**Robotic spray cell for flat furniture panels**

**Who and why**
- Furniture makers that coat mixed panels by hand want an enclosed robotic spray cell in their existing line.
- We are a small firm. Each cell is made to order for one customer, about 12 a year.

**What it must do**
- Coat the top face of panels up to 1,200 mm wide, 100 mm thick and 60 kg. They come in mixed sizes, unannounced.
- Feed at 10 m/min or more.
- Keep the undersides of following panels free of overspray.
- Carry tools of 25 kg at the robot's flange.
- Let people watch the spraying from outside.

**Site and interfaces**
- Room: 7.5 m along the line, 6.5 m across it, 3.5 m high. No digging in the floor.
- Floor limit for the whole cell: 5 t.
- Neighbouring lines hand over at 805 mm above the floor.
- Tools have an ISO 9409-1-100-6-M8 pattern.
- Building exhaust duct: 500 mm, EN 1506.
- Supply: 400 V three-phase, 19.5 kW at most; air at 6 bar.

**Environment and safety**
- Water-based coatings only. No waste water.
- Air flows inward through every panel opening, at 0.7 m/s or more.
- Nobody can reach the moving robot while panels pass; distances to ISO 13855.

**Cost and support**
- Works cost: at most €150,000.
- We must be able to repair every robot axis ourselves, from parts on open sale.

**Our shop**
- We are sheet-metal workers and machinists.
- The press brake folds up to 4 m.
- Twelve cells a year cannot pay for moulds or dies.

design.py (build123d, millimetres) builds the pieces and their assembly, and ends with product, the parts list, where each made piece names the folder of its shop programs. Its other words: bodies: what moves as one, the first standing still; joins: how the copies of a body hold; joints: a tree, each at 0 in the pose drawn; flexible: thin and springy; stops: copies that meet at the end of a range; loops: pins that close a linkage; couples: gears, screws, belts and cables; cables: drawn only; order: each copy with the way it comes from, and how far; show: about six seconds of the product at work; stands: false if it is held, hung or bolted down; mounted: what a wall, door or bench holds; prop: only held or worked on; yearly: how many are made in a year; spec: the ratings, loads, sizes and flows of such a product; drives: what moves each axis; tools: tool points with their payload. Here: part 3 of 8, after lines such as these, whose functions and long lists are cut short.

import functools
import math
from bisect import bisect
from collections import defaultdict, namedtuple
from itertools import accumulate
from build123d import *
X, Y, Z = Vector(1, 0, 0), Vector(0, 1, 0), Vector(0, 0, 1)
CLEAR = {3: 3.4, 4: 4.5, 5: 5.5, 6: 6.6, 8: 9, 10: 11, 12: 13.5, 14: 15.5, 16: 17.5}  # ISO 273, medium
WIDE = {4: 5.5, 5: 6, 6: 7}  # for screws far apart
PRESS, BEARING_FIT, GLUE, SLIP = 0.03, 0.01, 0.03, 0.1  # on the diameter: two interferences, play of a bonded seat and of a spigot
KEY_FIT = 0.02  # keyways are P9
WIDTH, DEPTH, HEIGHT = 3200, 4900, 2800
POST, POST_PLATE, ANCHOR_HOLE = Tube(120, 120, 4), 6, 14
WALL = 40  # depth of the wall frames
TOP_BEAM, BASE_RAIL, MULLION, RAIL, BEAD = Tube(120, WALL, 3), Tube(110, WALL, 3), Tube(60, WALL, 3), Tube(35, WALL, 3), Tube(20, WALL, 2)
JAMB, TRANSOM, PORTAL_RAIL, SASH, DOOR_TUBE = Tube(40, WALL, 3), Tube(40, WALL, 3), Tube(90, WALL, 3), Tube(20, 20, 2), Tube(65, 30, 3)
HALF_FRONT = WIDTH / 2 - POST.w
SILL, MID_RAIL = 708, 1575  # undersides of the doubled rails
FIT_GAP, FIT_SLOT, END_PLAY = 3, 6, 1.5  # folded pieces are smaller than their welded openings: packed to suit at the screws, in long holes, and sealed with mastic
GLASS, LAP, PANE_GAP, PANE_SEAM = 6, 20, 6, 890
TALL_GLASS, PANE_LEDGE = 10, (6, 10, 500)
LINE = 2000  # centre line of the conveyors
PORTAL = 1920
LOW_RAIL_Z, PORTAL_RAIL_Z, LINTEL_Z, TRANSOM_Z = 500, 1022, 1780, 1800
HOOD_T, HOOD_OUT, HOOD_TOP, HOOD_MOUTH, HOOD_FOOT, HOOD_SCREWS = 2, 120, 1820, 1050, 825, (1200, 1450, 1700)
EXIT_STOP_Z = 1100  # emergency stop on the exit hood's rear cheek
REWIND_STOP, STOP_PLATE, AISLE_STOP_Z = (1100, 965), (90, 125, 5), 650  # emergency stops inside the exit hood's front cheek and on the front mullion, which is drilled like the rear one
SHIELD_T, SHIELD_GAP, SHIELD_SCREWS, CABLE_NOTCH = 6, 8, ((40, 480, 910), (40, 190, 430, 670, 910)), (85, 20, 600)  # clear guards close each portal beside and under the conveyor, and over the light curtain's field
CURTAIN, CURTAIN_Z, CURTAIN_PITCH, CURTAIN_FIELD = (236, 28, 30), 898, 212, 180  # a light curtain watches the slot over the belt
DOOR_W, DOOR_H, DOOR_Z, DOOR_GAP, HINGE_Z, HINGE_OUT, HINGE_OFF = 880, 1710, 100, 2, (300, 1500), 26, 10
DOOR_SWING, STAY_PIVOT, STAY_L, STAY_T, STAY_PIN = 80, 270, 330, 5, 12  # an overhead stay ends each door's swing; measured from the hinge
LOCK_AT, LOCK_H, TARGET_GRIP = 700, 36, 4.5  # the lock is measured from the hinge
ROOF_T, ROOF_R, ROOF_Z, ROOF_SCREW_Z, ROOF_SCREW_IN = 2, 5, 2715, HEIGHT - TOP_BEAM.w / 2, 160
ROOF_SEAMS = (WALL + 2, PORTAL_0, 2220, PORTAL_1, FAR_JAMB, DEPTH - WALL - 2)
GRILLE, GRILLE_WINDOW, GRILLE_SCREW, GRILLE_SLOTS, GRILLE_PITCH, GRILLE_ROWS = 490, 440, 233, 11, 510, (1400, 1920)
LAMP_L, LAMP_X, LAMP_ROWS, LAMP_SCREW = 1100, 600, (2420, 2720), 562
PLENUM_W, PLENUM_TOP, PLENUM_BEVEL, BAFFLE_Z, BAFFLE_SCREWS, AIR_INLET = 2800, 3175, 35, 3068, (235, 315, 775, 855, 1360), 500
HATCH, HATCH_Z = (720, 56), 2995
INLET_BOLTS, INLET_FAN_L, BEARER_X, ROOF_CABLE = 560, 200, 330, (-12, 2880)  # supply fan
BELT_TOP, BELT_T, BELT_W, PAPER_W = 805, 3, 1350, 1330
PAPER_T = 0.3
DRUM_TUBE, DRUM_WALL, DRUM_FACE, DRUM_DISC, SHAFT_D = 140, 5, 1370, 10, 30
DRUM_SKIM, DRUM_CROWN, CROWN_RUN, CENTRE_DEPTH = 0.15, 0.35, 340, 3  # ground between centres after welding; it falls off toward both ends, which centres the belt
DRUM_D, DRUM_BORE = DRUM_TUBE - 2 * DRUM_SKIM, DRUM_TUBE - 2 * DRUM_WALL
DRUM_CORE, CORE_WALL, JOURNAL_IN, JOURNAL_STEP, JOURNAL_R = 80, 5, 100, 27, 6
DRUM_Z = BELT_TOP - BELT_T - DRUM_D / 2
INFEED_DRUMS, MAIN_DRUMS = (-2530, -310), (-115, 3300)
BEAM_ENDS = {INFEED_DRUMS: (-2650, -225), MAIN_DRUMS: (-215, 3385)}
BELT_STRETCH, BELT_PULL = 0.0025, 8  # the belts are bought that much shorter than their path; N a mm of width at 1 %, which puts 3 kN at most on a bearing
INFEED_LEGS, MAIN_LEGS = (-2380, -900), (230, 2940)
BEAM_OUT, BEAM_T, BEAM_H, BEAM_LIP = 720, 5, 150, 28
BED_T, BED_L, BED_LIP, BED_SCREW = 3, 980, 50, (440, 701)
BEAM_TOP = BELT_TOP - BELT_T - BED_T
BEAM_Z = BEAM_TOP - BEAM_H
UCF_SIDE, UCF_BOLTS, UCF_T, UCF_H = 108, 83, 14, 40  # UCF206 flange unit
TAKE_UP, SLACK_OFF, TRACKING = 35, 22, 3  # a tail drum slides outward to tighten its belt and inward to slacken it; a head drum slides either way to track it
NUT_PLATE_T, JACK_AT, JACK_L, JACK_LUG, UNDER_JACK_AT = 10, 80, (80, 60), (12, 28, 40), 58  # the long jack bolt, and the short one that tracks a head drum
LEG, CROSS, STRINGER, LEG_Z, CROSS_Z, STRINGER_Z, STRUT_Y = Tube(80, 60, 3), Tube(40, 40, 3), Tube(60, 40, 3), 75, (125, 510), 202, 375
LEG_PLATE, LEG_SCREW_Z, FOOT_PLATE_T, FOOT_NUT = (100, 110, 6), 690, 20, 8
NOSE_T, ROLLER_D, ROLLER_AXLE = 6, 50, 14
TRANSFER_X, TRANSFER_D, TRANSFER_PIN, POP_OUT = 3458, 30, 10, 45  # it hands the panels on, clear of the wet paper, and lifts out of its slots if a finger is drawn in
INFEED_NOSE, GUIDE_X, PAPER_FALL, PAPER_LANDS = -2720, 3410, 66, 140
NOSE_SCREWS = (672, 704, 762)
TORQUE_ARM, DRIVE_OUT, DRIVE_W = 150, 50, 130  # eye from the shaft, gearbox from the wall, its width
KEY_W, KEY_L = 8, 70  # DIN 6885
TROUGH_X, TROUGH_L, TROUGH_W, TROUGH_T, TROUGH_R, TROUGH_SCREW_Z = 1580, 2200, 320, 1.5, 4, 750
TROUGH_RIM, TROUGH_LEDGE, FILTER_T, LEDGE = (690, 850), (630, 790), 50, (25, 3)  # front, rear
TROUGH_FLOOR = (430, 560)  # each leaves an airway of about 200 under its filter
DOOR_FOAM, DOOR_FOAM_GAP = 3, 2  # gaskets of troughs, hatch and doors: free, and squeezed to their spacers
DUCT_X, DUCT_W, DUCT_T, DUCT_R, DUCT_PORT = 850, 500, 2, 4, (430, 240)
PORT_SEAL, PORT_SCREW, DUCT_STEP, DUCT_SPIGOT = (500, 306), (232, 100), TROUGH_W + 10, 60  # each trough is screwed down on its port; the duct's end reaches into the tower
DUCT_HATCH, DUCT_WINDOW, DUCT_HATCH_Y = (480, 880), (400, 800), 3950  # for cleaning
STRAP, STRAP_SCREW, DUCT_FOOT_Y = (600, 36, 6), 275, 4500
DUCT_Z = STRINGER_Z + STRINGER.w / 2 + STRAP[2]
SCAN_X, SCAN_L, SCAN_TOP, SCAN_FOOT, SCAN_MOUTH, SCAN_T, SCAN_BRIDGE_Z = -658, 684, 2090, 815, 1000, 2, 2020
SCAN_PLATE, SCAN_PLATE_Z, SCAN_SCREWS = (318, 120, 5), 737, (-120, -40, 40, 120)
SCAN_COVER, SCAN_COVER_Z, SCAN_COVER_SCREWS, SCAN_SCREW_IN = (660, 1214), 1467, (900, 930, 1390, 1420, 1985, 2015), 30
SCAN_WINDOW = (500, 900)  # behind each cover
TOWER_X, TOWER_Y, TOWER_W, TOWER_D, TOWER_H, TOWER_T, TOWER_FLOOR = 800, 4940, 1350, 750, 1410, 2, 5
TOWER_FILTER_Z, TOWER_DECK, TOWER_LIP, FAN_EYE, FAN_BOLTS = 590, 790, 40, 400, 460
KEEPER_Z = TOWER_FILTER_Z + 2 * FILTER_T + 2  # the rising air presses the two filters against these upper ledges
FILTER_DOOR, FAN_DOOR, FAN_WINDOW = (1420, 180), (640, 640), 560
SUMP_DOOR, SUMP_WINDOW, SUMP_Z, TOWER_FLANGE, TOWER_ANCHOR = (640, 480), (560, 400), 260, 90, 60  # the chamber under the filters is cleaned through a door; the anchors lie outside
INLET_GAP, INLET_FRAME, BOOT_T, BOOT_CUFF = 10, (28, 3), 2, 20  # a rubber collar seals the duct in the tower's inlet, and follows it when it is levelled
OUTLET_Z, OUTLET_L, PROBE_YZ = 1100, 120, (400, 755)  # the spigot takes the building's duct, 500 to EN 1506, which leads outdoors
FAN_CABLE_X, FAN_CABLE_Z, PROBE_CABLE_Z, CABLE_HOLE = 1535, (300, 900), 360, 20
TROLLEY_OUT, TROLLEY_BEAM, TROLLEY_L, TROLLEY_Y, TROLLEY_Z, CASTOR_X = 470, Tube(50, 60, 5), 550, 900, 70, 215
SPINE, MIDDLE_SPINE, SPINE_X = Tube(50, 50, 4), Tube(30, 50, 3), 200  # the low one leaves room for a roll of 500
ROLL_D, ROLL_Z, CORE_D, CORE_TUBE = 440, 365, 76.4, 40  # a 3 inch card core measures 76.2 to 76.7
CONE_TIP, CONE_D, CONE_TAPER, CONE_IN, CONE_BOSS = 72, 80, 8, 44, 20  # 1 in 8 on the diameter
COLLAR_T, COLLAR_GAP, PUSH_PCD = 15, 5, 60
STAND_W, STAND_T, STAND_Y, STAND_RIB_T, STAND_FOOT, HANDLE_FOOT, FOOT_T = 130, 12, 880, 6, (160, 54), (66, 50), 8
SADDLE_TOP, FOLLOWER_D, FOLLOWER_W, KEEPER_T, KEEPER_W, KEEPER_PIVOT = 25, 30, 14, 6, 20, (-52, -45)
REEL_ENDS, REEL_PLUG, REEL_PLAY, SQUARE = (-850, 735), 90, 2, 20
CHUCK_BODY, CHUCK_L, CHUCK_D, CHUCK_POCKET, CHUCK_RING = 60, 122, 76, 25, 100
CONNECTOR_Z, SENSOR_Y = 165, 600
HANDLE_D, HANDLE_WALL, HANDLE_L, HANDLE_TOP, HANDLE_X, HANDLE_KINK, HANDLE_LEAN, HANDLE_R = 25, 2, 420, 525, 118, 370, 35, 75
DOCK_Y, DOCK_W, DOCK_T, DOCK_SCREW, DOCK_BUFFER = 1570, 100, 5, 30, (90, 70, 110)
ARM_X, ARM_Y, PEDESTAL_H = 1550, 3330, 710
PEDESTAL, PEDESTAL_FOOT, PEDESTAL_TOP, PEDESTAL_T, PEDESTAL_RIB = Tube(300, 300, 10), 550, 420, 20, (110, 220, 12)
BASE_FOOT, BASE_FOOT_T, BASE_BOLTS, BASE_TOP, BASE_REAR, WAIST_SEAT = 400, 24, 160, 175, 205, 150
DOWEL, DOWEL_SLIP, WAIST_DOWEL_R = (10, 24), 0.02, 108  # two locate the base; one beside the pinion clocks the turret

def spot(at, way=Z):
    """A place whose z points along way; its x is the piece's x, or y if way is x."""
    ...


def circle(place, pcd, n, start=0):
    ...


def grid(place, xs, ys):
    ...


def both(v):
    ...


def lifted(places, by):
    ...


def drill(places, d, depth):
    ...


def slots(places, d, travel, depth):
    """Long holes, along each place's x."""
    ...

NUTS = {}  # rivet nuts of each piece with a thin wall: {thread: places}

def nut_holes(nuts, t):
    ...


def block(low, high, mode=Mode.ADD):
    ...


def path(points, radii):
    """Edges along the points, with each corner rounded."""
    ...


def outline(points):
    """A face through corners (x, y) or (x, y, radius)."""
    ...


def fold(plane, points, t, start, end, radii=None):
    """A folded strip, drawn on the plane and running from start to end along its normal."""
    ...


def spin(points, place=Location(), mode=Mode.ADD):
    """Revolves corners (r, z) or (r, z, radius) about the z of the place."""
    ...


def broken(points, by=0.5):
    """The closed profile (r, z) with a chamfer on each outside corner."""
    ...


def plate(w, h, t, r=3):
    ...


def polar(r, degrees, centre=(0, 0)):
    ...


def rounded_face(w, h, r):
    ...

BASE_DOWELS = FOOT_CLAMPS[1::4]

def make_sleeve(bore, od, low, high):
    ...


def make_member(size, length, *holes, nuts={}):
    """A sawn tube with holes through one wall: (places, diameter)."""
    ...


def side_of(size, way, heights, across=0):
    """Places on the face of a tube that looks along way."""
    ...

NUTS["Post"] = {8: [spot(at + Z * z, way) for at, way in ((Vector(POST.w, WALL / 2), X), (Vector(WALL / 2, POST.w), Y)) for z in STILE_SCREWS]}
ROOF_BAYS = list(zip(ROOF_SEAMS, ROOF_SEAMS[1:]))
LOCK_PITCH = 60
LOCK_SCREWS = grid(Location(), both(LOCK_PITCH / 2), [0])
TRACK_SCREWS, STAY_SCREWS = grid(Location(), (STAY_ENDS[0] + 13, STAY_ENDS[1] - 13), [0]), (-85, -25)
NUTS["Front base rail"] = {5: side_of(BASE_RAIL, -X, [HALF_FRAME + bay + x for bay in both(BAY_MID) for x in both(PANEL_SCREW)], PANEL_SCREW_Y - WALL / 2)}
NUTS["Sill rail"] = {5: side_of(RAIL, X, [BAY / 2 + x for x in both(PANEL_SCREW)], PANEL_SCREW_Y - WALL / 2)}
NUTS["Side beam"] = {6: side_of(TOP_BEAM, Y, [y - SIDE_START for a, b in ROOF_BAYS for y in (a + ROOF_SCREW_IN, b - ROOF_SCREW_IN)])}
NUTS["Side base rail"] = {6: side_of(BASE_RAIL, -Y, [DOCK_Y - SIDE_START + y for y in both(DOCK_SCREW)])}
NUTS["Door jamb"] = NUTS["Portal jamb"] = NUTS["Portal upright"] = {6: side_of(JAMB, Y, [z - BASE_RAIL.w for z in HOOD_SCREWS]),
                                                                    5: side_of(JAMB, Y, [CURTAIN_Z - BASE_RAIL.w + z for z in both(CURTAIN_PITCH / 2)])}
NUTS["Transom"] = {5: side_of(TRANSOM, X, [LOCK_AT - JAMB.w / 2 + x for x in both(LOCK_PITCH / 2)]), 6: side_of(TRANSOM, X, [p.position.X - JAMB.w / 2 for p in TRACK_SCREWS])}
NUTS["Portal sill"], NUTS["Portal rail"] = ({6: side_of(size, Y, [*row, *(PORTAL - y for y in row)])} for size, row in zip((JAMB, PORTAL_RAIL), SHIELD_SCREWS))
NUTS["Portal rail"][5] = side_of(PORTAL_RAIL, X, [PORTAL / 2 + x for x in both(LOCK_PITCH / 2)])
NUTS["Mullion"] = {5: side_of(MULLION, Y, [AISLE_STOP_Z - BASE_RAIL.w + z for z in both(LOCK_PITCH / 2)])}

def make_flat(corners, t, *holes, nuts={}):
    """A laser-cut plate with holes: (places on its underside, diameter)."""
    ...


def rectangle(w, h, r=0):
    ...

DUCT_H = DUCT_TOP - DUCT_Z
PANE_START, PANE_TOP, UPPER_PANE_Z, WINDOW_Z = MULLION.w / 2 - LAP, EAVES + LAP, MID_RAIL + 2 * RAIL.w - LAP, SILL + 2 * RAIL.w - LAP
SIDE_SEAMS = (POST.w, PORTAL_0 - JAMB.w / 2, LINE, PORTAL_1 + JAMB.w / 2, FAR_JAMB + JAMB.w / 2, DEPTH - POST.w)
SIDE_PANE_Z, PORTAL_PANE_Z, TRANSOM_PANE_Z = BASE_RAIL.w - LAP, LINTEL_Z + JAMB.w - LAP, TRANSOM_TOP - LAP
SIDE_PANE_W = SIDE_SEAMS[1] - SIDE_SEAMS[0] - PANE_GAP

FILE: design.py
PANES = {
    "Inner pane": (PANE_SEAM - PANE_GAP / 2 - PANE_START, PANE_TOP - UPPER_PANE_Z),
    "Outer pane": (HALF_FRONT - 2 - PANE_SEAM - PANE_GAP / 2, PANE_TOP - UPPER_PANE_Z),
    "Window pane": (HALF_FRONT - 2 - PANE_START, MID_RAIL + LAP - WINDOW_Z),
    "Side pane": (SIDE_PANE_W, PANE_TOP - SIDE_PANE_Z, TALL_GLASS),
    "Transom pane": (SIDE_PANE_W, PANE_TOP - TRANSOM_PANE_Z),
    "Portal pane": (SIDE_SEAMS[2] - SIDE_SEAMS[1] - PANE_GAP, PANE_TOP - PORTAL_PANE_Z),
    "Door pane": (DOOR_W - 2 * (DOOR_TUBE.w - LAP), DOOR_H - 2 * (DOOR_TUBE.w - LAP))}


SEALS = {"Front pane seal": PANE_TOP - UPPER_PANE_Z, "Short pane seal": PANE_TOP - PORTAL_PANE_Z, "Long pane seal": PANE_TOP - SIDE_PANE_Z}


def make_pane(w, h, t=GLASS):
    with BuildPart() as part:
        Box(w, t, h, align=Align.MIN)
    return part.part


HOOD_HALF = PORTAL / 2 - FIT_GAP
HOOD_HOLES = [spot((-WALL / 2, s * (HOOD_HALF - HOOD_T), z), Y * -s) * Rot(0, 0, 90) for s in (-1, 1) for z in HOOD_SCREWS]
EXIT_STOP_AT = spot((HOOD_OUT / 2 + 2, HOOD_HALF, EXIT_STOP_Z), Y)
NUTS["Exit hood"] = {5: [EXIT_STOP_AT * p for p in LOCK_SCREWS]}


def make_hood(nuts={}):
    """Its origin lies on the floor under the wall's outer face, on the conveyor's centre line; x points outward."""
    half, bend = HOOD_HALF, 2.25 * HOOD_T + 0.5
    with BuildPart() as part:
        fold(Plane.XY, [(2 - WALL, -half), (HOOD_OUT, -half), (HOOD_OUT, half), (2 - WALL, half)], HOOD_T, HOOD_FOOT, HOOD_TOP - bend)
        fold(Plane.XZ, [(HOOD_OUT, HOOD_MOUTH), (HOOD_OUT, HOOD_TOP), (1, HOOD_TOP)], HOOD_T, bend - half, half - bend)
        block((HOOD_OUT - bend, -half - 1, HOOD_FOOT), (HOOD_OUT + 1, half + 1, HOOD_MOUTH), Mode.SUBTRACT)
        for low, high in ((HOOD_FOOT, PORTAL_RAIL_Z + PORTAL_RAIL.w + 10), (LINTEL_Z - 10, HOOD_TOP)):
            block((-WALL, -half - 1, low), (1, half + 1, high), Mode.SUBTRACT)
        slots(HOOD_HOLES, CLEAR[6], FIT_SLOT, HOOD_T)
        nut_holes(nuts, HOOD_T)
        if nuts:  # behind the emergency stop, for the cable to the next one
            drill([EXIT_STOP_AT], CABLE_HOLE, HOOD_T)
    return part.part


SHIELD_HOLES = [Pos(x, z, SHIELD_T) for row, z in zip(SHIELD_SCREWS, (LOW_RAIL_Z + JAMB.w / 2, PORTAL_RAIL_Z + PORTAL_RAIL.w / 2)) for x in row]
CURTAIN_SCREWS = grid(Location(), both(CURTAIN_PITCH / 2), [0])
STOP_PLATE_AT = Pos(0, 15)


def make_guard(drive=False):
    """x runs from the jamb toward the conveyor, y is the height. Cables lie in the notch at the jamb; the main drive's torque arm needs another.
    Its lintel runs along the portal's rail, and reaches down to the light curtain's field."""
    (deep, wide, z), side, low, top = CABLE_NOTCH, PORTAL / 2 - BEAM_OUT - SHIELD_GAP, BEAM_Z - SHIELD_GAP, PORTAL_RAIL_Z + PORTAL_RAIL.w / 2 + 20
    middle, lintel = PORTAL / 2 - 2, CURTAIN_Z + CURTAIN_FIELD / 2
    arm = [(side, DRUM_Z - 28), (side - 66, DRUM_Z - 28, 8), (side - 66, DRUM_Z + 28, 8), (side, DRUM_Z + 28)] * drive
    with BuildPart() as part:
        extrude(outline([(2, LOW_RAIL_Z), (middle, LOW_RAIL_Z, 4), (middle, low, 4), (side, low, 8), *arm, (side, lintel, 8), (middle, lintel, 4), (middle, top, 4), (2, top, 4),
                         (2, z + wide / 2), (deep, z + wide / 2, 8), (deep, z - wide / 2, 8), (2, z - wide / 2)]), amount=SHIELD_T)
        slots(SHIELD_HOLES, CLEAR[6], FIT_SLOT, SHIELD_T)
    return part.part


def make_stop_plate():
    return make_flat(rectangle(*STOP_PLATE[:2], 4), STOP_PLATE[2], ([STOP_PLATE_AT.inverse() * p for p in LOCK_SCREWS], 5))


DOOR_RAIL_L = DOOR_W - 2 * DOOR_TUBE.w
NUTS["Door lock stile"] = {6: side_of(DOOR_TUBE, -Y, [DOOR_H / 2])}
NUTS["Door top rail"] = {5: side_of(DOOR_TUBE, Y, [LOCK_AT - HINGE_OFF - DOOR_TUBE.w + x for x in both(LOCK_PITCH / 2)]),
                         6: side_of(DOOR_TUBE, Y, [STAY_PIVOT - HINGE_OFF - DOOR_TUBE.w + x for x in STAY_SCREWS])}


def make_door_lock_stile():
    return make_member(DOOR_TUBE, DOOR_H, nuts=NUTS["Door lock stile"])


def make_door_rail():
    return make_member(DOOR_TUBE, DOOR_RAIL_L)


def make_door_top_rail():
    return make_member(DOOR_TUBE, DOOR_RAIL_L, nuts=NUTS["Door top rail"])


ROOF_W = WIDTH - 2 * (WALL + FIT_GAP)


def roof_holes(length):
    return [spot((s * (ROOF_W / 2 - ROOF_T), y, ROOF_SCREW_Z - ROOF_Z), X * -s) for s in (-1, 1) for y in (ROOF_SCREW_IN, length - ROOF_SCREW_IN)]


def roof_tray(length, corner=0, play=(0, 0)):
    high, bend = HEIGHT - ROOF_Z, ROOF_R + ROOF_T + 0.5
    inset, near, far = max(corner, bend), play[0], length - play[1]
    fold(Plane.XZ, [(-ROOF_W / 2, high), (-ROOF_W / 2, 0), (ROOF_W / 2, 0), (ROOF_W / 2, high)], ROOF_T, bend - far, -near - inset, [ROOF_R] * 2)
    fold(Plane.YZ, [(near, high), (near, 0), (far, 0), (far, high)], ROOF_T, inset - ROOF_W / 2, ROOF_W / 2 - inset, [ROOF_R] * 2)
    slots(roof_holes(length), CLEAR[6], FIT_SLOT, ROOF_T)


def bay_length(k):
    return ROOF_BAYS[k][1] - ROOF_BAYS[k][0]


def make_end_roof_tray():
    with BuildPart() as part:
        roof_tray(bay_length(0), POST.w - WALL + 2, (0, END_PLAY))
    return part.part


def make_middle_roof_tray():
    with BuildPart() as part:
        roof_tray(bay_length(3), play=(END_PLAY, END_PLAY))
    return part.part


GRILLES = [spot((GRILLE_PITCH * (k - 1.5), y - ROOF_SEAMS[1], 0), -Z) for y in GRILLE_ROWS for k in range(4)]
GRILLE_HOLES = grid(Location(), [0], both(GRILLE_SCREW))
LAMPS = [spot((x, y - ROOF_SEAMS[2], 0), -Z) for x in both(LAMP_X) for y in LAMP_ROWS]
LAMP_HOLES = grid(Location(), both(LAMP_SCREW), [0])
ROOF_GROMMET = spot((ROOF_CABLE[0], ROOF_CABLE[1] - ROOF_SEAMS[2], 0), -Z)
NUTS["Filter tray"] = {4: [g * h for g in GRILLES for h in GRILLE_HOLES]}
NUTS["Lamp tray"] = {4: [g * h for g in LAMPS for h in LAMP_HOLES]}


def make_filter_tray():
    with BuildPart() as part:
        roof_tray(bay_length(1))
        with Locations(*GRILLES):
            Box(GRILLE_WINDOW, GRILLE_WINDOW, 3 * ROOF_T, mode=Mode.SUBTRACT)
        nut_holes(NUTS["Filter tray"], ROOF_T)
    return part.part


def make_lamp_tray():
    with BuildPart() as part:
        roof_tray(bay_length(2))
        nut_holes(NUTS["Lamp tray"], ROOF_T)
        drill([ROOF_GROMMET], CABLE_HOLE, ROOF_T)
    return part.part


def make_grille():
    with BuildPart() as part:
        with BuildSketch():
            RectangleRounded(GRILLE, GRILLE, 4)
            with GridLocations(39, 0, GRILLE_SLOTS, 1):
                SlotOverall(GRILLE_WINDOW - 24, 28, rotation=90, mode=Mode.SUBTRACT)
        extrude(amount=ROOF_T)
        drill(lifted(GRILLE_HOLES, ROOF_T), CLEAR[4], ROOF_T)
    return part.part


PLENUM_D, PLENUM_EAVES, PLENUM_FOOT = PORTAL - 2 * ROOF_T, PLENUM_TOP - PLENUM_BEVEL, ROOF_Z + 8
BAFFLE_X = [s * x for s in (-1, 1) for x in BAFFLE_SCREWS]
HATCH_SCREWS = grid(Location(), both(HATCH[0] / 2 - 14), [0])
HATCH_AT = Pos(100, HATCH_Z - PLENUM_FOOT)
INLET_SCREWS, BEARER_L = circle(Location(), INLET_BOLTS, 4, 45), PLENUM_D - 2 * PLENUM_BEVEL - 16
NUTS["Left plenum end"], NUTS["Right plenum end"] = ({4: [HATCH_AT * face * p for p in HATCH_SCREWS]} for face in (spot((0, 0, 0), -Z), Pos(0, 0, ROOF_T)))
NUTS["Plenum top"] = {6: lifted(INLET_SCREWS, PLENUM_BEVEL)}


def make_plenum_wall():
    w, h = PLENUM_W / 2, PLENUM_EAVES - PLENUM_FOOT
    return make_flat([(-w, 0), (w, 0), (w, h), (-w, h)], ROOF_T, (grid(Location(), BAFFLE_X, [BAFFLE_Z - PLENUM_FOOT]), WIDE[6]))


def make_plenum_end(nuts):
    """With a notch over the trays' upstands; the port for the filter pressure probe lies under a hatch."""
    w, h, low = PLENUM_D / 2 - ROOF_T, PLENUM_EAVES - PLENUM_FOOT, ROOF_Z + ROOF_T - PLENUM_FOOT
    seam, notch = ROOF_SEAMS[2] - LINE, HEIGHT - PLENUM_FOOT + 2
    return make_flat([(6 - w, low), (seam - 8, low), (seam - 8, notch), (seam + 8, notch), (seam + 8, low), (w - 6, low), (w, 0), (w, h), (-w, h), (-w, 0)], ROOF_T,
                     ([HATCH_AT], 30), nuts=nuts)


def make_plenum_hatch():
    return make_flat(rectangle(*HATCH), ROOF_T, (HATCH_SCREWS, CLEAR[4]))


def make_plenum_top():
    w, d, b, t = PLENUM_W / 2, PLENUM_D / 2, PLENUM_BEVEL, ROOF_T
    foot = t * math.sqrt(0.5)  # the edge's inner corner stands on the wall
    with BuildPart() as part:
        for plane, a, c in ((Plane.XZ, w, d), (Plane.YZ, d, w)):
            fold(plane, [(a, foot), (a - b + foot, b), (b - a - foot, b), (-a, foot)], t, b + 3 - c, c - b - 3, [ROOF_R] * 2)
        for turn, a, c in ((0, w, d), (90, d, w), (180, w, d), (270, d, w)):  # mitres
            slope = Plane(Rot(0, 0, turn) * Plane(origin=(a, 0, foot), x_dir=Y, z_dir=(1, 0, 1)).location)
            for s in (-1, 1):
                extrude(slope * outline([(s * (c - b - 3), 0), (s * (c - 3), 0), (s * (c - 3), 1), (s * (c - b - 3), 1.25 * b)]), amount=t, dir=-slope.z_dir)
        drill([Pos(0, 0, b)], AIR_INLET, t)
        nut_holes(NUTS["Plenum top"], t)
    return part.part


BAFFLE = (40, 6)  # the rails behind the rows of screws only stiffen the walls


def make_baffle_rail():
    leg, t = BAFFLE
    with BuildPart() as part:
        extrude(outline([(0, 0), (leg, 0), (leg, t), (t, t), (t, leg), (0, leg)]), amount=PLENUM_W - 20)
        drill([spot((0, leg / 2 + 2, PLENUM_W / 2 - 10 + x), -X) for x in BAFFLE_X], 6, t)
    return part.part


# ---------------------------------------------------------------- Conveyors: x as in the cell, y from the centre line

def wall_at(x, z, side, out=0):
    """A place on the outer face of the front (-1) or rear (1) side beam."""
    return spot((x, side * (BEAM_OUT + out), z), Y * side)


UCF_HOLES = grid(Location(), both(UCF_BOLTS / 2), both(UCF_BOLTS / 2))


def belt_length(drums):
    return round((2 * (drums[1] - drums[0]) + math.pi * DRUM_D) / (1 + BELT_STRETCH) / 10) * 10


def jacks(drums, side):
    """For each jack bolt: the bearing's middle with z toward the bolt's head, the distance to its lug, and its length."""
    ways = [(drums[0], X, JACK_AT, JACK_L[0]), (drums[1], -X, JACK_AT, JACK_L[1])] + [(drums[1], -Z, UNDER_JACK_AT, JACK_L[0])] * (drums == MAIN_DRUMS)
    return [(Location(Plane(origin=(x, side * (BEAM_OUT + 9), DRUM_Z), x_dir=(Y * side).cross(way), z_dir=way)), lug, length) for x, way, lug, length in ways]


def beds(drums):
    count = round((drums[1] - drums[0]) / (BED_L + 100))
    return [sum(drums) / 2 + (k - (count - 1) / 2) * (BED_L + 20) for k in range(count)]


def leg_screws(x, side, out=0):
    return [wall_at(x + dx, LEG_SCREW_Z, side, out) for dx in both(30)]


def nose_screws(x, side, out=0):
    return [wall_at(x, z, side, out) for z in NOSE_SCREWS[::2]]


INFEED_NOSE_X, MAIN_NOSE_X = BEAM_ENDS[INFEED_DRUMS][0] + 14, BEAM_ENDS[MAIN_DRUMS][1] - 14
TROUGH_SCREWS = [TROUGH_X + x for x in (-1000, -330, 330, 1000)]
INFEED_STOPS = {-1: wall_at(-970, DRUM_Z + 21, -1), 1: wall_at(-1900, DRUM_Z, 1)}  # emergency stops
TRAY_KNOB, INFEED_PLUG = spot((3195, BEAM_LIP - BEAM_OUT - 10, BEAM_Z), -Z), wall_at(-1875, 690, -1)  # in the front beams: a thumb knob for a drip tray, and a screw that plugs a spare hole


def beam_nuts(drums, legs, side):
    infeed = drums == INFEED_DRUMS
    feet = [wall_at(SCAN_X + x, SCAN_PLATE_Z + 25, side) for x in SCAN_SCREWS if infeed]
    return {8: nose_screws(INFEED_NOSE_X if infeed else MAIN_NOSE_X, side) + feet, 10: [p for x in legs for p in leg_screws(x, side)], **({12: [wall_at(drums[1] - TORQUE_ARM, DRUM_Z, side)]} if side > 0 else {})}


NUTS.update({f"{label} {word} beam": beam_nuts(drums, legs, side) for label, drums, legs in (("Main", MAIN_DRUMS, MAIN_LEGS), ("Infeed", INFEED_DRUMS, INFEED_LEGS)) for word, side in (("front", -1), ("rear", 1))})

def make_side_beam_of(drums, legs, side):
    ends, y = BEAM_ENDS[drums], side * BEAM_OUT
    lips = [(y - side * BEAM_LIP, BEAM_TOP), (y, BEAM_TOP), (y, BEAM_Z), (y - side * BEAM_LIP, BEAM_Z)]
    infeed = drums == INFEED_DRUMS
    with BuildPart() as part:
        fold(Plane.YZ, lips[::-side], BEAM_T, *ends)
        for x, left, right in zip(drums, (TAKE_UP, TRACKING), (SLACK_OFF, TRACKING)):
            with BuildSketch(Plane(wall_at(x + (right - left) / 2, DRUM_Z, side))):
                SlotCenterToCenter(left + right, SHAFT_D + 10)
                with Locations(*UCF_HOLES):
                    SlotCenterToCenter(left + right, CLEAR[10])
            extrude(amount=-BEAM_T, mode=Mode.SUBTRACT)
        nut_holes(beam_nuts(drums, legs, side), BEAM_T)
        drill([Pos(x + dx, side * BED_SCREW[1], BEAM_TOP) for x in beds(drums) for dx in both(BED_SCREW[0])], 5, BEAM_T)
        if not infeed:
            drill([wall_at(x, TROUGH_SCREW_Z, side) for x in TROUGH_SCREWS], 5, BEAM_T)
        else:
            drill([INFEED_STOPS[side] * p for p in LOCK_SCREWS], 5, BEAM_T)
        if side < 0:
            drill([INFEED_PLUG if infeed else TRAY_KNOB], 6, BEAM_T)
    return part.part


BED_HOLES = grid(Pos(0, 0, BED_T), both(BED_SCREW[0]), both(BED_SCREW[1]))


def make_slider_bed():
    half, inner, bend = BED_L / 2, BEAM_OUT - BEAM_LIP - 2, 2.25 * BED_T + 1
    with BuildPart() as part:
        fold(Plane.XZ, [(half, BED_T - BED_LIP), (half, BED_T), (-half, BED_T), (-half, BED_T - BED_LIP)], BED_T, -inner, inner)
        block((bend - half, 8 - BEAM_OUT, 0), (half - bend, BEAM_OUT - 8, BED_T))
        drill(BED_HOLES, WIDE[5], BED_T)
    return part.part


def make_round_tube(d, wall, length):
    return make_sleeve(d - 2 * wall, d, -length / 2, length / 2)


def make_drum_shell():
    r, half, bore = DRUM_D / 2, DRUM_FACE / 2, DRUM_BORE / 2
    with BuildPart() as part:
        spin([(bore, -half), (r - DRUM_CROWN, -half), (r, CROWN_RUN - half), (r, half - CROWN_RUN), (r - DRUM_CROWN, half), (bore, half)])
    return part.part


def make_drum_disc():
    return make_sleeve(DRUM_CORE + 0.3, DRUM_BORE - 0.3, 0, DRUM_DISC)


SHAFT_END, DRIVE_END, KEY_DEPTH = UCF_H + 2, DRIVE_OUT + DRIVE_W, 4
DRIVE_KEY = spot((SHAFT_D / 2 - KEY_DEPTH, 0, DRIVE_OUT + DRIVE_W / 2), X) * Rot(0, 0, 90)


def make_journal(end):
    """z = 0 is the wall that carries its bearing; the hub is welded into the core, so that the weld bends by 5 MPa only, and the shaft grows from it in a radius."""
    plug = DRUM_CORE / 2 - CORE_WALL - 0.15
    with BuildPart() as part:
        spin([(0, -JOURNAL_IN), (plug - 1, -JOURNAL_IN), (plug, 1 - JOURNAL_IN), (plug, -JOURNAL_STEP - 1), (plug - 1, -JOURNAL_STEP), (SHAFT_D / 2, -JOURNAL_STEP, JOURNAL_R),
              (SHAFT_D / 2, end - 1), (SHAFT_D / 2 - 1, end), (CENTRE_DEPTH * math.tan(math.radians(30)), end), (0, end - CENTRE_DEPTH)])
        if end == DRIVE_END:
            with BuildSketch(DRIVE_KEY):
                SlotOverall(KEY_L, KEY_W - KEY_FIT)
            extrude(amount=KEY_DEPTH, mode=Mode.SUBTRACT)
    return part.part


def make_nut_plate():
    with BuildPart() as part:
        plate(UCF_SIDE, UCF_SIDE - 2, NUT_PLATE_T, 6)
        drill([Pos(0, 0, NUT_PLATE_T)], SHAFT_D + 10, NUT_PLATE_T)
        drill(lifted(UCF_HOLES, NUT_PLATE_T), 10, NUT_PLATE_T)
    return part.part


JACK_HOLE = Pos(0, 1)


def make_jack_lug():
    t, w, h = JACK_LUG
    return make_flat([(-h / 2, -9), (h / 2, -9), (h / 2, w - 9, 3), (-h / 2, w - 9, 3)], t, ([JACK_HOLE], 8))


def make_leg_plate():
    w, h, t = LEG_PLATE
    return make_flat(rectangle(w, h, 4), t, (grid(Location(), both(30), [h / 2 - 25]), CLEAR[10]))


def make_foot_plate():
    return make_flat(rectangle(LEG.w, LEG.h), FOOT_PLATE_T, ([Location()], 16))


ROLLER_Z = BELT_TOP - ROLLER_D / 2
TRANSFER_Z = BELT_TOP - TRANSFER_D / 2


def make_infeed_nose_plate():
    x = INFEED_NOSE_X
    return make_flat([(x + 14, BEAM_Z + 6), (x + 14, BEAM_TOP), (INFEED_NOSE - 30, BEAM_TOP, 18), (INFEED_NOSE - 30, BEAM_TOP - 62, 25), (x - 25, BEAM_Z + 6, 10)], NOSE_T,
                     (grid(Location(), [x], NOSE_SCREWS[::2]) + [Pos(INFEED_NOSE, ROLLER_Z)], CLEAR[8]))


def make_guide_plate():
    x, top, seat = MAIN_NOSE_X, BEAM_TOP + 12, TRANSFER_PIN + 0.4
    with BuildPart() as part:
        extrude(outline([(x - 14, BEAM_Z + 6), (TRANSFER_X + 8, BEAM_Z + 6, 25), (TRANSFER_X + 26, top - 19, 4), (TRANSFER_X + 7, top, 4), (x - 14, top, 8)]), amount=NOSE_T)
        drill(lifted(grid(Location(), [x], NOSE_SCREWS[::2]) + [Pos(GUIDE_X, ROLLER_Z)], NOSE_T), CLEAR[8], NOSE_T)
        slots([Pos(TRANSFER_X, TRANSFER_Z + 0.2, NOSE_T) * Rot(0, 0, POP_OUT) * Pos(20, 0)], seat, 40, NOSE_T)
        slots([Pos(GUIDE_X + dx, DRUM_Z - 10, NOSE_T) * Rot(0, 0, 90) for dx in (0, 32)], CLEAR[8], 24, NOSE_T)
    return part.part


def trough_holes():
    return [spot((x - TROUGH_X, TROUGH_T, TROUGH_SCREW_Z), Y) * Rot(0, 0, 90) for x in TROUGH_SCREWS]


PORT_SCREWS = [p * Rot(0, 0, 90) for p in grid(Location(), both(PORT_SCREW[0]), both(PORT_SCREW[1]))]


def make_trough(rim, floor, port_x):
    """Its wall y = 0 lies on the side beam. The long holes let it settle on the duct."""
    with BuildPart() as part:
        fold(Plane.YZ, [(0, BEAM_TOP), (0, floor), (TROUGH_W, floor), (TROUGH_W, rim), (TROUGH_W + 20, rim)], TROUGH_T, -TROUGH_L / 2, TROUGH_L / 2, [TROUGH_R] * 3)
        slots(trough_holes() + [Pos(port_x, TROUGH_W / 2, floor + TROUGH_T) * p for p in PORT_SCREWS], WIDE[5], FIT_SLOT, TROUGH_T)
        with Locations((port_x, TROUGH_W / 2, floor)):
            Box(*DUCT_PORT, 4 * TROUGH_T, mode=Mode.SUBTRACT)
    return part.part


def make_trough_end(rim, floor):
    return make_flat([(0, floor), (TROUGH_W, floor), (TROUGH_W, rim), (0, max(rim - 10, BEAM_TOP) if rim > BEAM_TOP else BEAM_TOP)], TROUGH_T)


def make_ledge(length):
    leg, t = LEDGE
    with BuildPart() as part:
        extrude(outline([(0, 0), (leg, 0), (leg, t), (t, t), (t, leg), (0, leg)]), amount=length)
    return part.part


DUCT_START = LINE - BEAM_OUT - TROUGH_W
DUCT_L, DUCT_END_H = TOWER_Y + DUCT_SPIGOT - DUCT_START, TROUGH_FLOOR[0] - DOOR_FOAM_GAP - DUCT_Z
FRONT_PORT, REAR_PORT, DUCT_HATCH_AT = (Pos(0, y - DUCT_START, DUCT_T) for y in (LINE - BEAM_OUT - TROUGH_W / 2, LINE + BEAM_OUT + TROUGH_W / 2, DUCT_HATCH_Y))
DUCT_KNOBS = grid(Location(), both(DUCT_HATCH[0] / 2 - 20), (-360, -120, 120, 360))
NUTS["Duct step"] = {5: [FRONT_PORT * p for p in PORT_SCREWS]}
NUTS["Duct lid"] = {5: [REAR_PORT * p for p in PORT_SCREWS], 6: [DUCT_HATCH_AT * p for p in DUCT_KNOBS]}
STRAP_HOLES = grid(Location(), both(STRAP_SCREW), [0])
NUTS["Main stringer"] = {6: side_of(STRINGER, -X, [DUCT_X + x - MAIN_LEGS[0] - LEG.w / 2 for x in both(STRAP_SCREW)])}


def make_main_stringer():
    return make_member(STRINGER, MAIN_LEGS[1] - MAIN_LEGS[0] - LEG.w, nuts=NUTS["Main stringer"])


def make_duct_channel():
    with BuildPart() as part:
        fold(Plane.XZ, [(-DUCT_W / 2, DUCT_H - DUCT_T), (-DUCT_W / 2, 0), (DUCT_W / 2, 0), (DUCT_W / 2, DUCT_H - DUCT_T)], DUCT_T, -DUCT_L / 2, 0, [DUCT_R] * 2)
    return part.part


def make_front_duct_channel():
    """It steps down under the front trough."""
    low = DUCT_END_H - DUCT_T
    with BuildPart() as part:
        add(make_duct_channel())
        extrude(Plane.YZ * outline([(0, low), (DUCT_STEP, low, DUCT_R + DUCT_T), (DUCT_STEP, DUCT_H), (0, DUCT_H)]), amount=DUCT_W, both=True, mode=Mode.SUBTRACT)
    return part.part


def make_duct_step():
    with BuildPart() as part:
        fold(Plane.YZ, [(0, 0), (DUCT_STEP, 0), (DUCT_STEP, DUCT_H - DUCT_END_H)], DUCT_T, -DUCT_W / 2, DUCT_W / 2, [DUCT_R])
        with Locations(FRONT_PORT):
            Box(*DUCT_PORT, 4 * DUCT_T, mode=Mode.SUBTRACT)
        nut_holes(NUTS["Duct step"], DUCT_T)
    return part.part


def make_duct_lid():
    with BuildPart() as part:
        block((-DUCT_W / 2, DUCT_STEP - DUCT_T, 0), (DUCT_W / 2, DUCT_L, DUCT_T))
        for at, opening in ((REAR_PORT, DUCT_PORT), (DUCT_HATCH_AT, DUCT_WINDOW)):
            with Locations(at):
                Box(*opening, 4 * DUCT_T, mode=Mode.SUBTRACT)
        nut_holes(NUTS["Duct lid"], DUCT_T)
    return part.part


def make_duct_hatch():
    return make_flat(rectangle(*DUCT_HATCH, 5), TOWER_T, (DUCT_KNOBS, WIDE[6]))


SCAN_COVER_AT = spot((0, 0, SCAN_COVER_Z), -Y)
SCAN_COVER_HOLES = grid(Pos(0, -SCAN_COVER_Z), both(SCAN_L / 2 - SCAN_SCREW_IN), SCAN_COVER_SCREWS)
NUTS["Scanner side"] = {4: [SCAN_COVER_AT * p for p in SCAN_COVER_HOLES]}


def make_scanner_side():
    half = SCAN_L / 2
    with BuildPart() as part:
        fold(Plane.XY, [(-half, 40), (-half, 0), (half, 0), (half, 40)], SCAN_T, SCAN_FOOT, SCAN_TOP - SCAN_T)
        extrude(SCAN_COVER_AT * rounded_face(*SCAN_WINDOW, 20), amount=SCAN_T, dir=Y, mode=Mode.SUBTRACT)
        nut_holes(NUTS["Scanner side"], SCAN_T)
    return part.part


def make_scanner_cover():
    return make_flat(rectangle(*SCAN_COVER), SCAN_T, (SCAN_COVER_HOLES, WIDE[4]))


def make_scanner_wall():
    with BuildPart() as part:
        fold(Plane.XZ, [(30, SCAN_TOP - SCAN_T), (0, SCAN_TOP - SCAN_T), (0, SCAN_MOUTH), (30, SCAN_MOUTH)], SCAN_T, 40 - BEAM_OUT, BEAM_OUT - 40)
    return part.part


SCAN_HOLES = grid(Location(), SCAN_SCREWS, [25 - SCAN_PLATE[1] / 2])
SCAN_BRIDGE_L, SCANNER_SCREWS = 2 * (BEAM_OUT - SCAN_T), grid(Location(), [0], both(190))
NUTS["Scanner bridge"] = {6: side_of(CROSS, X, [SCAN_BRIDGE_L / 2 + p.position.Y for p in SCANNER_SCREWS])}


def make_scanner_bridge():
    return make_member(CROSS, SCAN_BRIDGE_L, nuts=NUTS["Scanner bridge"])


# ---------------------------------------------------------------- Exhaust tower: its front is y = 0

TOWER_IN = TOWER_W - 2 * TOWER_T
TOWER_GROMMET = spot((TOWER_W / 2, 200, FAN_CABLE_Z[1]), X)
OUTLET_AT, PROBE_AT = spot((-TOWER_W / 2, TOWER_D / 2, OUTLET_Z), -X), spot((TOWER_W / 2, *PROBE_YZ), X)
OUTLET_SCREWS = circle(Location(), INLET_BOLTS, 8, 22.5)
DUCT_MOUTH, TOWER_INLET = spot((DUCT_X - TOWER_X, 0, DUCT_Z + DUCT_H / 2), -Y), (DUCT_W + 2 * INLET_GAP, DUCT_H + 2 * INLET_GAP)
FRAME_SIZE = [v + 2 * INLET_FRAME[0] for v in TOWER_INLET]
FRAME_SCREWS = grid(Location(), (-200, 0, 200), both((TOWER_INLET[1] + INLET_FRAME[0]) / 2)) + grid(Location(), both((TOWER_INLET[0] + INLET_FRAME[0]) / 2), both(80))
NUTS["Tower casing"] = {6: [OUTLET_AT * p for p in OUTLET_SCREWS], 5: [PROBE_AT * p for p in LOCK_SCREWS] + [DUCT_MOUTH * p for p in FRAME_SCREWS]}
FILTER_SLOT = (TOWER_IN, KEEPER_Z - TOWER_FILTER_Z + 4)
FILTER_DOOR_AT, FAN_DOOR_AT = Pos(0, (TOWER_FILTER_Z + KEEPER_Z) / 2), Pos(0, TOWER_DECK + TOWER_FLOOR + FAN_WINDOW / 2 - 2)
FILTER_DOOR_KNOBS = grid(Location(), (-600, 0, 600), both(FILTER_DOOR[1] / 2 - 18))
FAN_DOOR_SCREWS = [Rot(0, 0, turn) * Pos(FAN_DOOR[0] / 2 - 20, y) for turn in range(0, 360, 90) for y in both(160)]
SUMP_DOOR_AT, SUMP_KNOBS = Pos(0, SUMP_Z), grid(Location(), (-220, 0, 220), both(SUMP_DOOR[1] / 2 - 20)) + grid(Location(), both(SUMP_DOOR[0] / 2 - 20), [0])
NUTS["Tower back"] = {6: lifted([FILTER_DOOR_AT * p for p in FILTER_DOOR_KNOBS] + [SUMP_DOOR_AT * p for p in SUMP_KNOBS], TOWER_T), 5: [FAN_DOOR_AT * p for p in lifted(FAN_DOOR_SCREWS, TOWER_T)]}


def make_tower_casing():
    half, back = TOWER_W / 2, TOWER_D - TOWER_T
    with BuildPart() as part:
        fold(Plane.XY, [(-half, back), (-half, 0), (half, 0), (half, back)], TOWER_T, TOWER_FLOOR, TOWER_H - TOWER_T)
        extrude(DUCT_MOUTH * rounded_face(*TOWER_INLET, 4), amount=TOWER_T, dir=Y, mode=Mode.SUBTRACT)
        nut_holes(NUTS["Tower casing"], TOWER_T)
        drill([TOWER_GROMMET], CABLE_HOLE, TOWER_T)
        drill([OUTLET_AT], AIR_INLET, TOWER_T)
        drill([PROBE_AT], 6, TOWER_T)
    return part.part


def make_tower_back():
    with BuildPart() as part:
        block((-TOWER_W / 2 - TOWER_LIP, TOWER_FLOOR, 0), (TOWER_W / 2 + TOWER_LIP, TOWER_H - TOWER_T, TOWER_T))
        for at, opening in ((FILTER_DOOR_AT, FILTER_SLOT), (FAN_DOOR_AT, (FAN_WINDOW, FAN_WINDOW)), (SUMP_DOOR_AT, SUMP_WINDOW)):
            extrude(at * rounded_face(*opening, 1.5), amount=TOWER_T, mode=Mode.SUBTRACT)
        nut_holes(NUTS["Tower back"], TOWER_T)
    return part.part


def make_filter_door():
    return make_flat(rectangle(*FILTER_DOOR, 5), TOWER_T, (FILTER_DOOR_KNOBS, WIDE[6]))


def make_fan_door():
    return make_flat(rectangle(*FAN_DOOR, 5), TOWER_T, (FAN_DOOR_SCREWS, WIDE[5]))


def make_clean_out_door():
    return make_flat(rectangle(*SUMP_DOOR, 5), TOWER_T, (SUMP_KNOBS, WIDE[6]))


def make_inlet_frame():
    t = INLET_FRAME[1]
    with BuildPart() as part:
        plate(*FRAME_SIZE, t, 6)
        extrude(rounded_face(*TOWER_INLET, 4), amount=t, mode=Mode.SUBTRACT)
        drill(lifted(FRAME_SCREWS, t), CLEAR[5], t)
    return part.part


def make_duct_collar():
    """As it sits, with its cuff stretched over the duct."""
    w, h = DUCT_W / 2 - 0.3, DUCT_H / 2 - 0.3
    with BuildPart() as part:
        plate(*FRAME_SIZE, BOOT_T, 6)
        extrude(rounded_face(DUCT_W + 2 * BOOT_T, DUCT_H + 2 * BOOT_T, BOOT_T), amount=BOOT_CUFF, dir=-Z)
        extrude(outline([(-w, -h, DUCT_R + DUCT_T), (w, -h, DUCT_R + DUCT_T), (w, h), (-w, h)]), amount=BOOT_CUFF, both=True, mode=Mode.SUBTRACT)
        drill(lifted(FRAME_SCREWS, BOOT_T), CLEAR[5], BOOT_T)
    return part.part


def make_door_gasket(door, opening, holes):
    """At its free thickness, under the door."""
    with BuildPart() as part:
        with BuildSketch():
            Rectangle(door[0] - 6, door[1] - 6)
            Rectangle(*opening, mode=Mode.SUBTRACT)
        extrude(amount=-DOOR_FOAM)
        drill(holes, 11.5, DOOR_FOAM)
    return part.part


FAN_SCREWS = circle(Location(), FAN_BOLTS, 4, 45)
NUTS["Tower deck"] = {10: [Pos(0, TOWER_D / 2, TOWER_FLOOR) * p for p in FAN_SCREWS]}


def make_tower_deck():
    return make_flat([(4 - TOWER_IN / 2, 0), (TOWER_IN / 2 - 4, 0), (TOWER_IN / 2, 4), (TOWER_IN / 2, TOWER_D - 2 * TOWER_T), (-TOWER_IN / 2, TOWER_D - 2 * TOWER_T), (-TOWER_IN / 2, 4)], TOWER_FLOOR,
                     ([Pos(0, TOWER_D / 2)], FAN_EYE), nuts=NUTS["Tower deck"])


# ---------------------------------------------------------------- Trolleys: the origin lies on the floor under the middle of the roll

TROLLEY_TOP = TROLLEY_Z + TROLLEY_BEAM.w
STAND_OUT, FOOT_TOP = STAND_Y + STAND_T, TROLLEY_TOP + FOOT_T
SPINE_L = 2 * TROLLEY_Y - TROLLEY_BEAM.h
NUTS["Trolley beam"] = {12: side_of(TROLLEY_BEAM, X, [TROLLEY_L / 2 + x for x in both(CASTOR_X)])}
NUTS["Dock spine"] = {8: side_of(SPINE, -X, [SPINE_L / 2 + DOCK_Y - LINE])}
NUTS["Middle spine"] = {5: side_of(MIDDLE_SPINE, Y, [SPINE_L / 2 + SENSOR_Y + y for y in both(LOCK_PITCH / 2)])}
FOLLOWERS = [Pos(*polar((SHAFT_D + FOLLOWER_D) / 2, angle)) for angle in (-135, -45)]


def make_trolley_beam():
    return make_member(TROLLEY_BEAM, TROLLEY_L, nuts=NUTS["Trolley beam"])


def make_dock_spine():
    return make_member(SPINE, SPINE_L, nuts=NUTS["Dock spine"])


def make_stand():
    low, w = FOOT_TOP - ROLL_Z, STAND_W / 2
    return make_flat([(-w, low), (w, low), (w, w, 20), (-w, w, 20)], STAND_T, ([Location()], CORE_TUBE + 4), (UCF_HOLES, 10), ([Pos(0, -TORQUE_ARM)], 12), ([Pos(0, CONNECTOR_Z - ROLL_Z) * p for p in LOCK_SCREWS], 5))


def make_saddle_stand():
    low, w, r = FOOT_TOP - ROLL_Z, STAND_W / 2, SHAFT_D / 2 + REEL_PLAY
    return make_flat([(-w, low), (w, low), (w, SADDLE_TOP, 20), (r, SADDLE_TOP, 8), (r, -r, r - 1), (-r, -r, r - 1), (-r, SADDLE_TOP, 8), (-w, SADDLE_TOP, 20)], STAND_T, (FOLLOWERS, 12), ([Pos(*KEEPER_PIVOT)], 8))


def make_saddle_keeper():
    (x, z), half, over = KEEPER_PIVOT, KEEPER_W / 2, SHAFT_D / 2 + REEL_PLAY
    return make_flat([(x - half, z - 12, 8), (x + half, z - 12, 8), (x + half, over, 22), (over, over, 2), (over, over + KEEPER_W, 8), (x - half, over + KEEPER_W, 22 + KEEPER_W)], KEEPER_T, ([Pos(x, z)], CLEAR[8]))


def make_stand_foot():
    return make_flat(rectangle(*STAND_FOOT), FOOT_T)


def make_handle_foot():
    return make_flat(rectangle(*HANDLE_FOOT), FOOT_T)


def reel_plug():
    """The end of a journal that is welded into the reel's tube, which ends at z = 0."""
    plug = CORE_TUBE / 2 - CORE_WALL - 0.15
    return [(0, -REEL_PLUG), (plug - 1, -REEL_PLUG), (plug, 1 - REEL_PLUG), (plug, 0)]


SADDLE_COLLAR, CHUCK_END = STAND_Y + REEL_ENDS[0] - REEL_PLAY, STAND_Y - CHUCK_L + CHUCK_POCKET - 1 - REEL_ENDS[1]
SADDLE_END, SQUARE_L = STAND_OUT + REEL_ENDS[0] + FOLLOWER_W + 6, CHUCK_POCKET + 1


def make_saddle_journal():
    with BuildPart() as part:
        spin([*reel_plug(), (CORE_TUBE / 2, 0), (CORE_TUBE / 2, SADDLE_COLLAR - 1), (CORE_TUBE / 2 - 1, SADDLE_COLLAR), (SHAFT_D / 2, SADDLE_COLLAR), (SHAFT_D / 2, SADDLE_END - 1), (SHAFT_D / 2 - 1, SADDLE_END), (0, SADDLE_END)])
    return part.part


def square_end():
    return rounded_face(SQUARE - SLIP, SQUARE - SLIP, 1.5)


def chuck_journal_blank():
    with BuildPart() as blank:
        spin([*reel_plug(), (SHAFT_D / 2 + 0.5, 1), (SHAFT_D / 2 + 0.5, CHUCK_END - 1), (SHAFT_D / 2 - 0.5, CHUCK_END), (0, CHUCK_END)])
    return blank.part


def make_chuck_journal():
    with BuildPart() as part:
        add(chuck_journal_blank())
        drill([Pos(0, 0, CHUCK_END)], CORE_TUBE, SQUARE_L)
        extrude(Pos(0, 0, CHUCK_END - SQUARE_L) * square_end(), amount=SQUARE_L)
    return part.part


def make_stand_rib():
    return make_flat([(6, 0), (34, 0), (34, 20), (10, 170), (0, 170), (0, 6)], STAND_RIB_T)


def handle_path():
    low = HANDLE_TOP - HANDLE_D / 2 - FOOT_TOP
    rise = low - (HANDLE_KINK - FOOT_TOP)
    return [Vector(0, 0, 0), Vector(0, 0, HANDLE_KINK - FOOT_TOP), Vector(0, -rise * math.tan(math.radians(HANDLE_LEAN)), low)]


def make_handle_upright():
    with BuildPart() as part:
        with BuildSketch():
            Circle(HANDLE_D / 2)
            Circle(HANDLE_D / 2 - HANDLE_WALL, mode=Mode.SUBTRACT)
        sweep(path=Wire(path(handle_path(), [HANDLE_R])))
    return part.part


CONE_BACK = (CONE_D - CONE_TIP) * CONE_TAPER - CONE_IN + CONE_BOSS
PUSH_SCREWS = circle(Pos(0, 0, COLLAR_T), PUSH_PCD, 2, 135)


def reel_grubs(z):
    return [spot(way * (CONE_D / 2) + Z * z, way) for way in (X, Y)]


def make_core_cone():
    """z = 0 is the roll's end. The taper runs on past the core's bore, and wedges in it."""
    bore = CORE_TUBE / 2 + 0.15
    with BuildPart() as part:
        spin(broken([(bore, -CONE_IN), (CONE_TIP / 2, -CONE_IN), (CONE_D / 2, CONE_BACK - CONE_BOSS), (CONE_D / 2, CONE_BACK), (bore, CONE_BACK)]))
        drill(reel_grubs(CONE_BACK - CONE_BOSS / 2), 8, CONE_D / 2 - 10)
    return part.part


def make_draw_collar():
    """Locked on the reel's tube, it drives the front cone home with two screws; 2 kN lets each cone pass 60 N m."""
    bore = CORE_TUBE / 2 + 0.15
    with BuildPart() as part:
        spin(broken([(bore, 0), (CONE_D / 2, 0), (CONE_D / 2, COLLAR_T), (bore, COLLAR_T)]))
        drill(reel_grubs(COLLAR_T / 2), 8, CONE_D / 2 - 10)
        drill(PUSH_SCREWS, 8, COLLAR_T)
    return part.part


def make_paper_roll():
    """The cones have pressed the mouths of its card core open."""
    half, mouth = PAPER_W / 2, (CONE_TIP + CONE_IN / CONE_TAPER) / 2 - 0.04
    seat = half - (2 * mouth - CORE_D) * CONE_TAPER
    with BuildPart() as part:
        spin([(mouth, -half), (ROLL_D / 2, -half), (ROLL_D / 2, half), (mouth, half), (CORE_D / 2, seat), (CORE_D / 2, -seat)])
    return part.part


DOCK_REACH = TROLLEY_OUT - SPINE_X
DOCK_HOLES = [spot((DOCK_T, y, BASE_RAIL.w / 2), X) for y in both(DOCK_SCREW)]
DOCK_BUFFER_AT = Pos(DOCK_BUFFER[1] / 2 + 12, 0, TROLLEY_TOP + DOCK_T) * Rot(0, 0, 90)


def make_dock_bracket():
    with BuildPart() as part:
        fold(Plane.XZ, [(DOCK_REACH + 25, TROLLEY_TOP + DOCK_T), (0, TROLLEY_TOP + DOCK_T), (0, 25)], DOCK_T, -DOCK_W / 2, DOCK_W / 2)
        drill(DOCK_HOLES, CLEAR[6], DOCK_T)
        drill([Pos(DOCK_REACH, 0, TROLLEY_TOP + DOCK_T)], CLEAR[8], DOCK_T)
        drill([DOCK_BUFFER_AT * p for p in LOCK_SCREWS], 5, DOCK_T)
    return part.part


CLEAN_ROLL_X, WASTE_ROLL_X = -TROLLEY_OUT, WIDTH + TROLLEY_OUT


def make_paper_web():
    """From the clean roll up over the tail drum, along the belt, over the guide roller and down the near side of the rewinder, which winds from below, wet face inward.

     Taut, it falls at 66 degrees to a bare core and at 92 to a roll of 500, and stays 7 or more from the transfer roller."""
    roll, drum, guide, loop = ROLL_D / 2 + 0.1, DRUM_D / 2 + BELT_T, ROLLER_D / 2, 40
    gap = Vector(MAIN_DRUMS[0] - CLEAN_ROLL_X, DRUM_Z - ROLL_Z)
    rise = math.atan2(gap.Y, gap.X) + math.asin((roll + PAPER_T + drum) / gap.length)
    start = Vector(*polar(roll + PAPER_T, math.degrees(rise) - 90, (CLEAN_ROLL_X, ROLL_Z)))
    tail = Vector(MAIN_DRUMS[0] - drum * math.tan(rise / 2), BELT_TOP)
    head = Vector(GUIDE_X + guide * math.tan(math.radians(PAPER_FALL / 2)), BELT_TOP)
    fall, lay = Vector(*polar(1, -PAPER_FALL)), Vector(*polar(1, PAPER_LANDS + 90))
    end = Vector(*polar(roll + PAPER_T, PAPER_LANDS, (WASTE_ROLL_X, ROLL_Z)))
    dip = head + fall * ((end - head).cross(lay).Z / fall.cross(lay).Z)
    with BuildPart() as part:
        fold(Plane.XZ, [tuple(p)[:2] for p in (start, tail, head, dip, end)], PAPER_T, -PAPER_W / 2, PAPER_W / 2, [drum, guide, loop])
    return part.part


# ---------------------------------------------------------------- Pedestal

PEDESTAL_L = PEDESTAL_H - 2 * PEDESTAL_T
HARNESS_WELL = 260  # the arm's harness hangs through it in a loop, in which the waist's turn is spread
BASE_TURN = Rot(0, 0, -90)
TOP_DOWELS = [BASE_TURN * p * Pos(0, 0, -BASE_FOOT_T) for p in BASE_DOWELS]
PUMP_Z, PUMP_SCREWS = 420, grid(Location(), both(70), both(60))
PUMP_AT, TERMINALS_AT = side_of(PEDESTAL, X, [PUMP_Z])[0], side_of(PEDESTAL, Y, [PUMP_Z])[0]
INNER_STOP_AT = side_of(PEDESTAL, -X, [PEDESTAL_L - 90])[0]
ENABLE_AT = side_of(PEDESTAL, Y, [PEDESTAL_L - 60], 85)[0]


def make_pedestal_column():
    return make_member(PEDESTAL, PEDESTAL_L, ([at * p for at in (PUMP_AT, TERMINALS_AT) for p in PUMP_SCREWS], 8), ([at * p for at in (INNER_STOP_AT, ENABLE_AT) for p in LOCK_SCREWS], 5))


def make_pedestal_foot():
    edge = PEDESTAL_FOOT / 2 - 40
    return make_flat(rectangle(PEDESTAL_FOOT, PEDESTAL_FOOT), PEDESTAL_T, (grid(Location(), both(edge), both(edge)) + grid(Location(), both(edge), both(90)), 22))


def make_pedestal_top():
    return make_flat(rectangle(PEDESTAL_TOP, PEDESTAL_TOP), PEDESTAL_T, (grid(Location(), both(BASE_BOLTS), both(BASE_BOLTS)), 16), ([Location()], HARNESS_WELL), (TOP_DOWELS, DOWEL[0]))
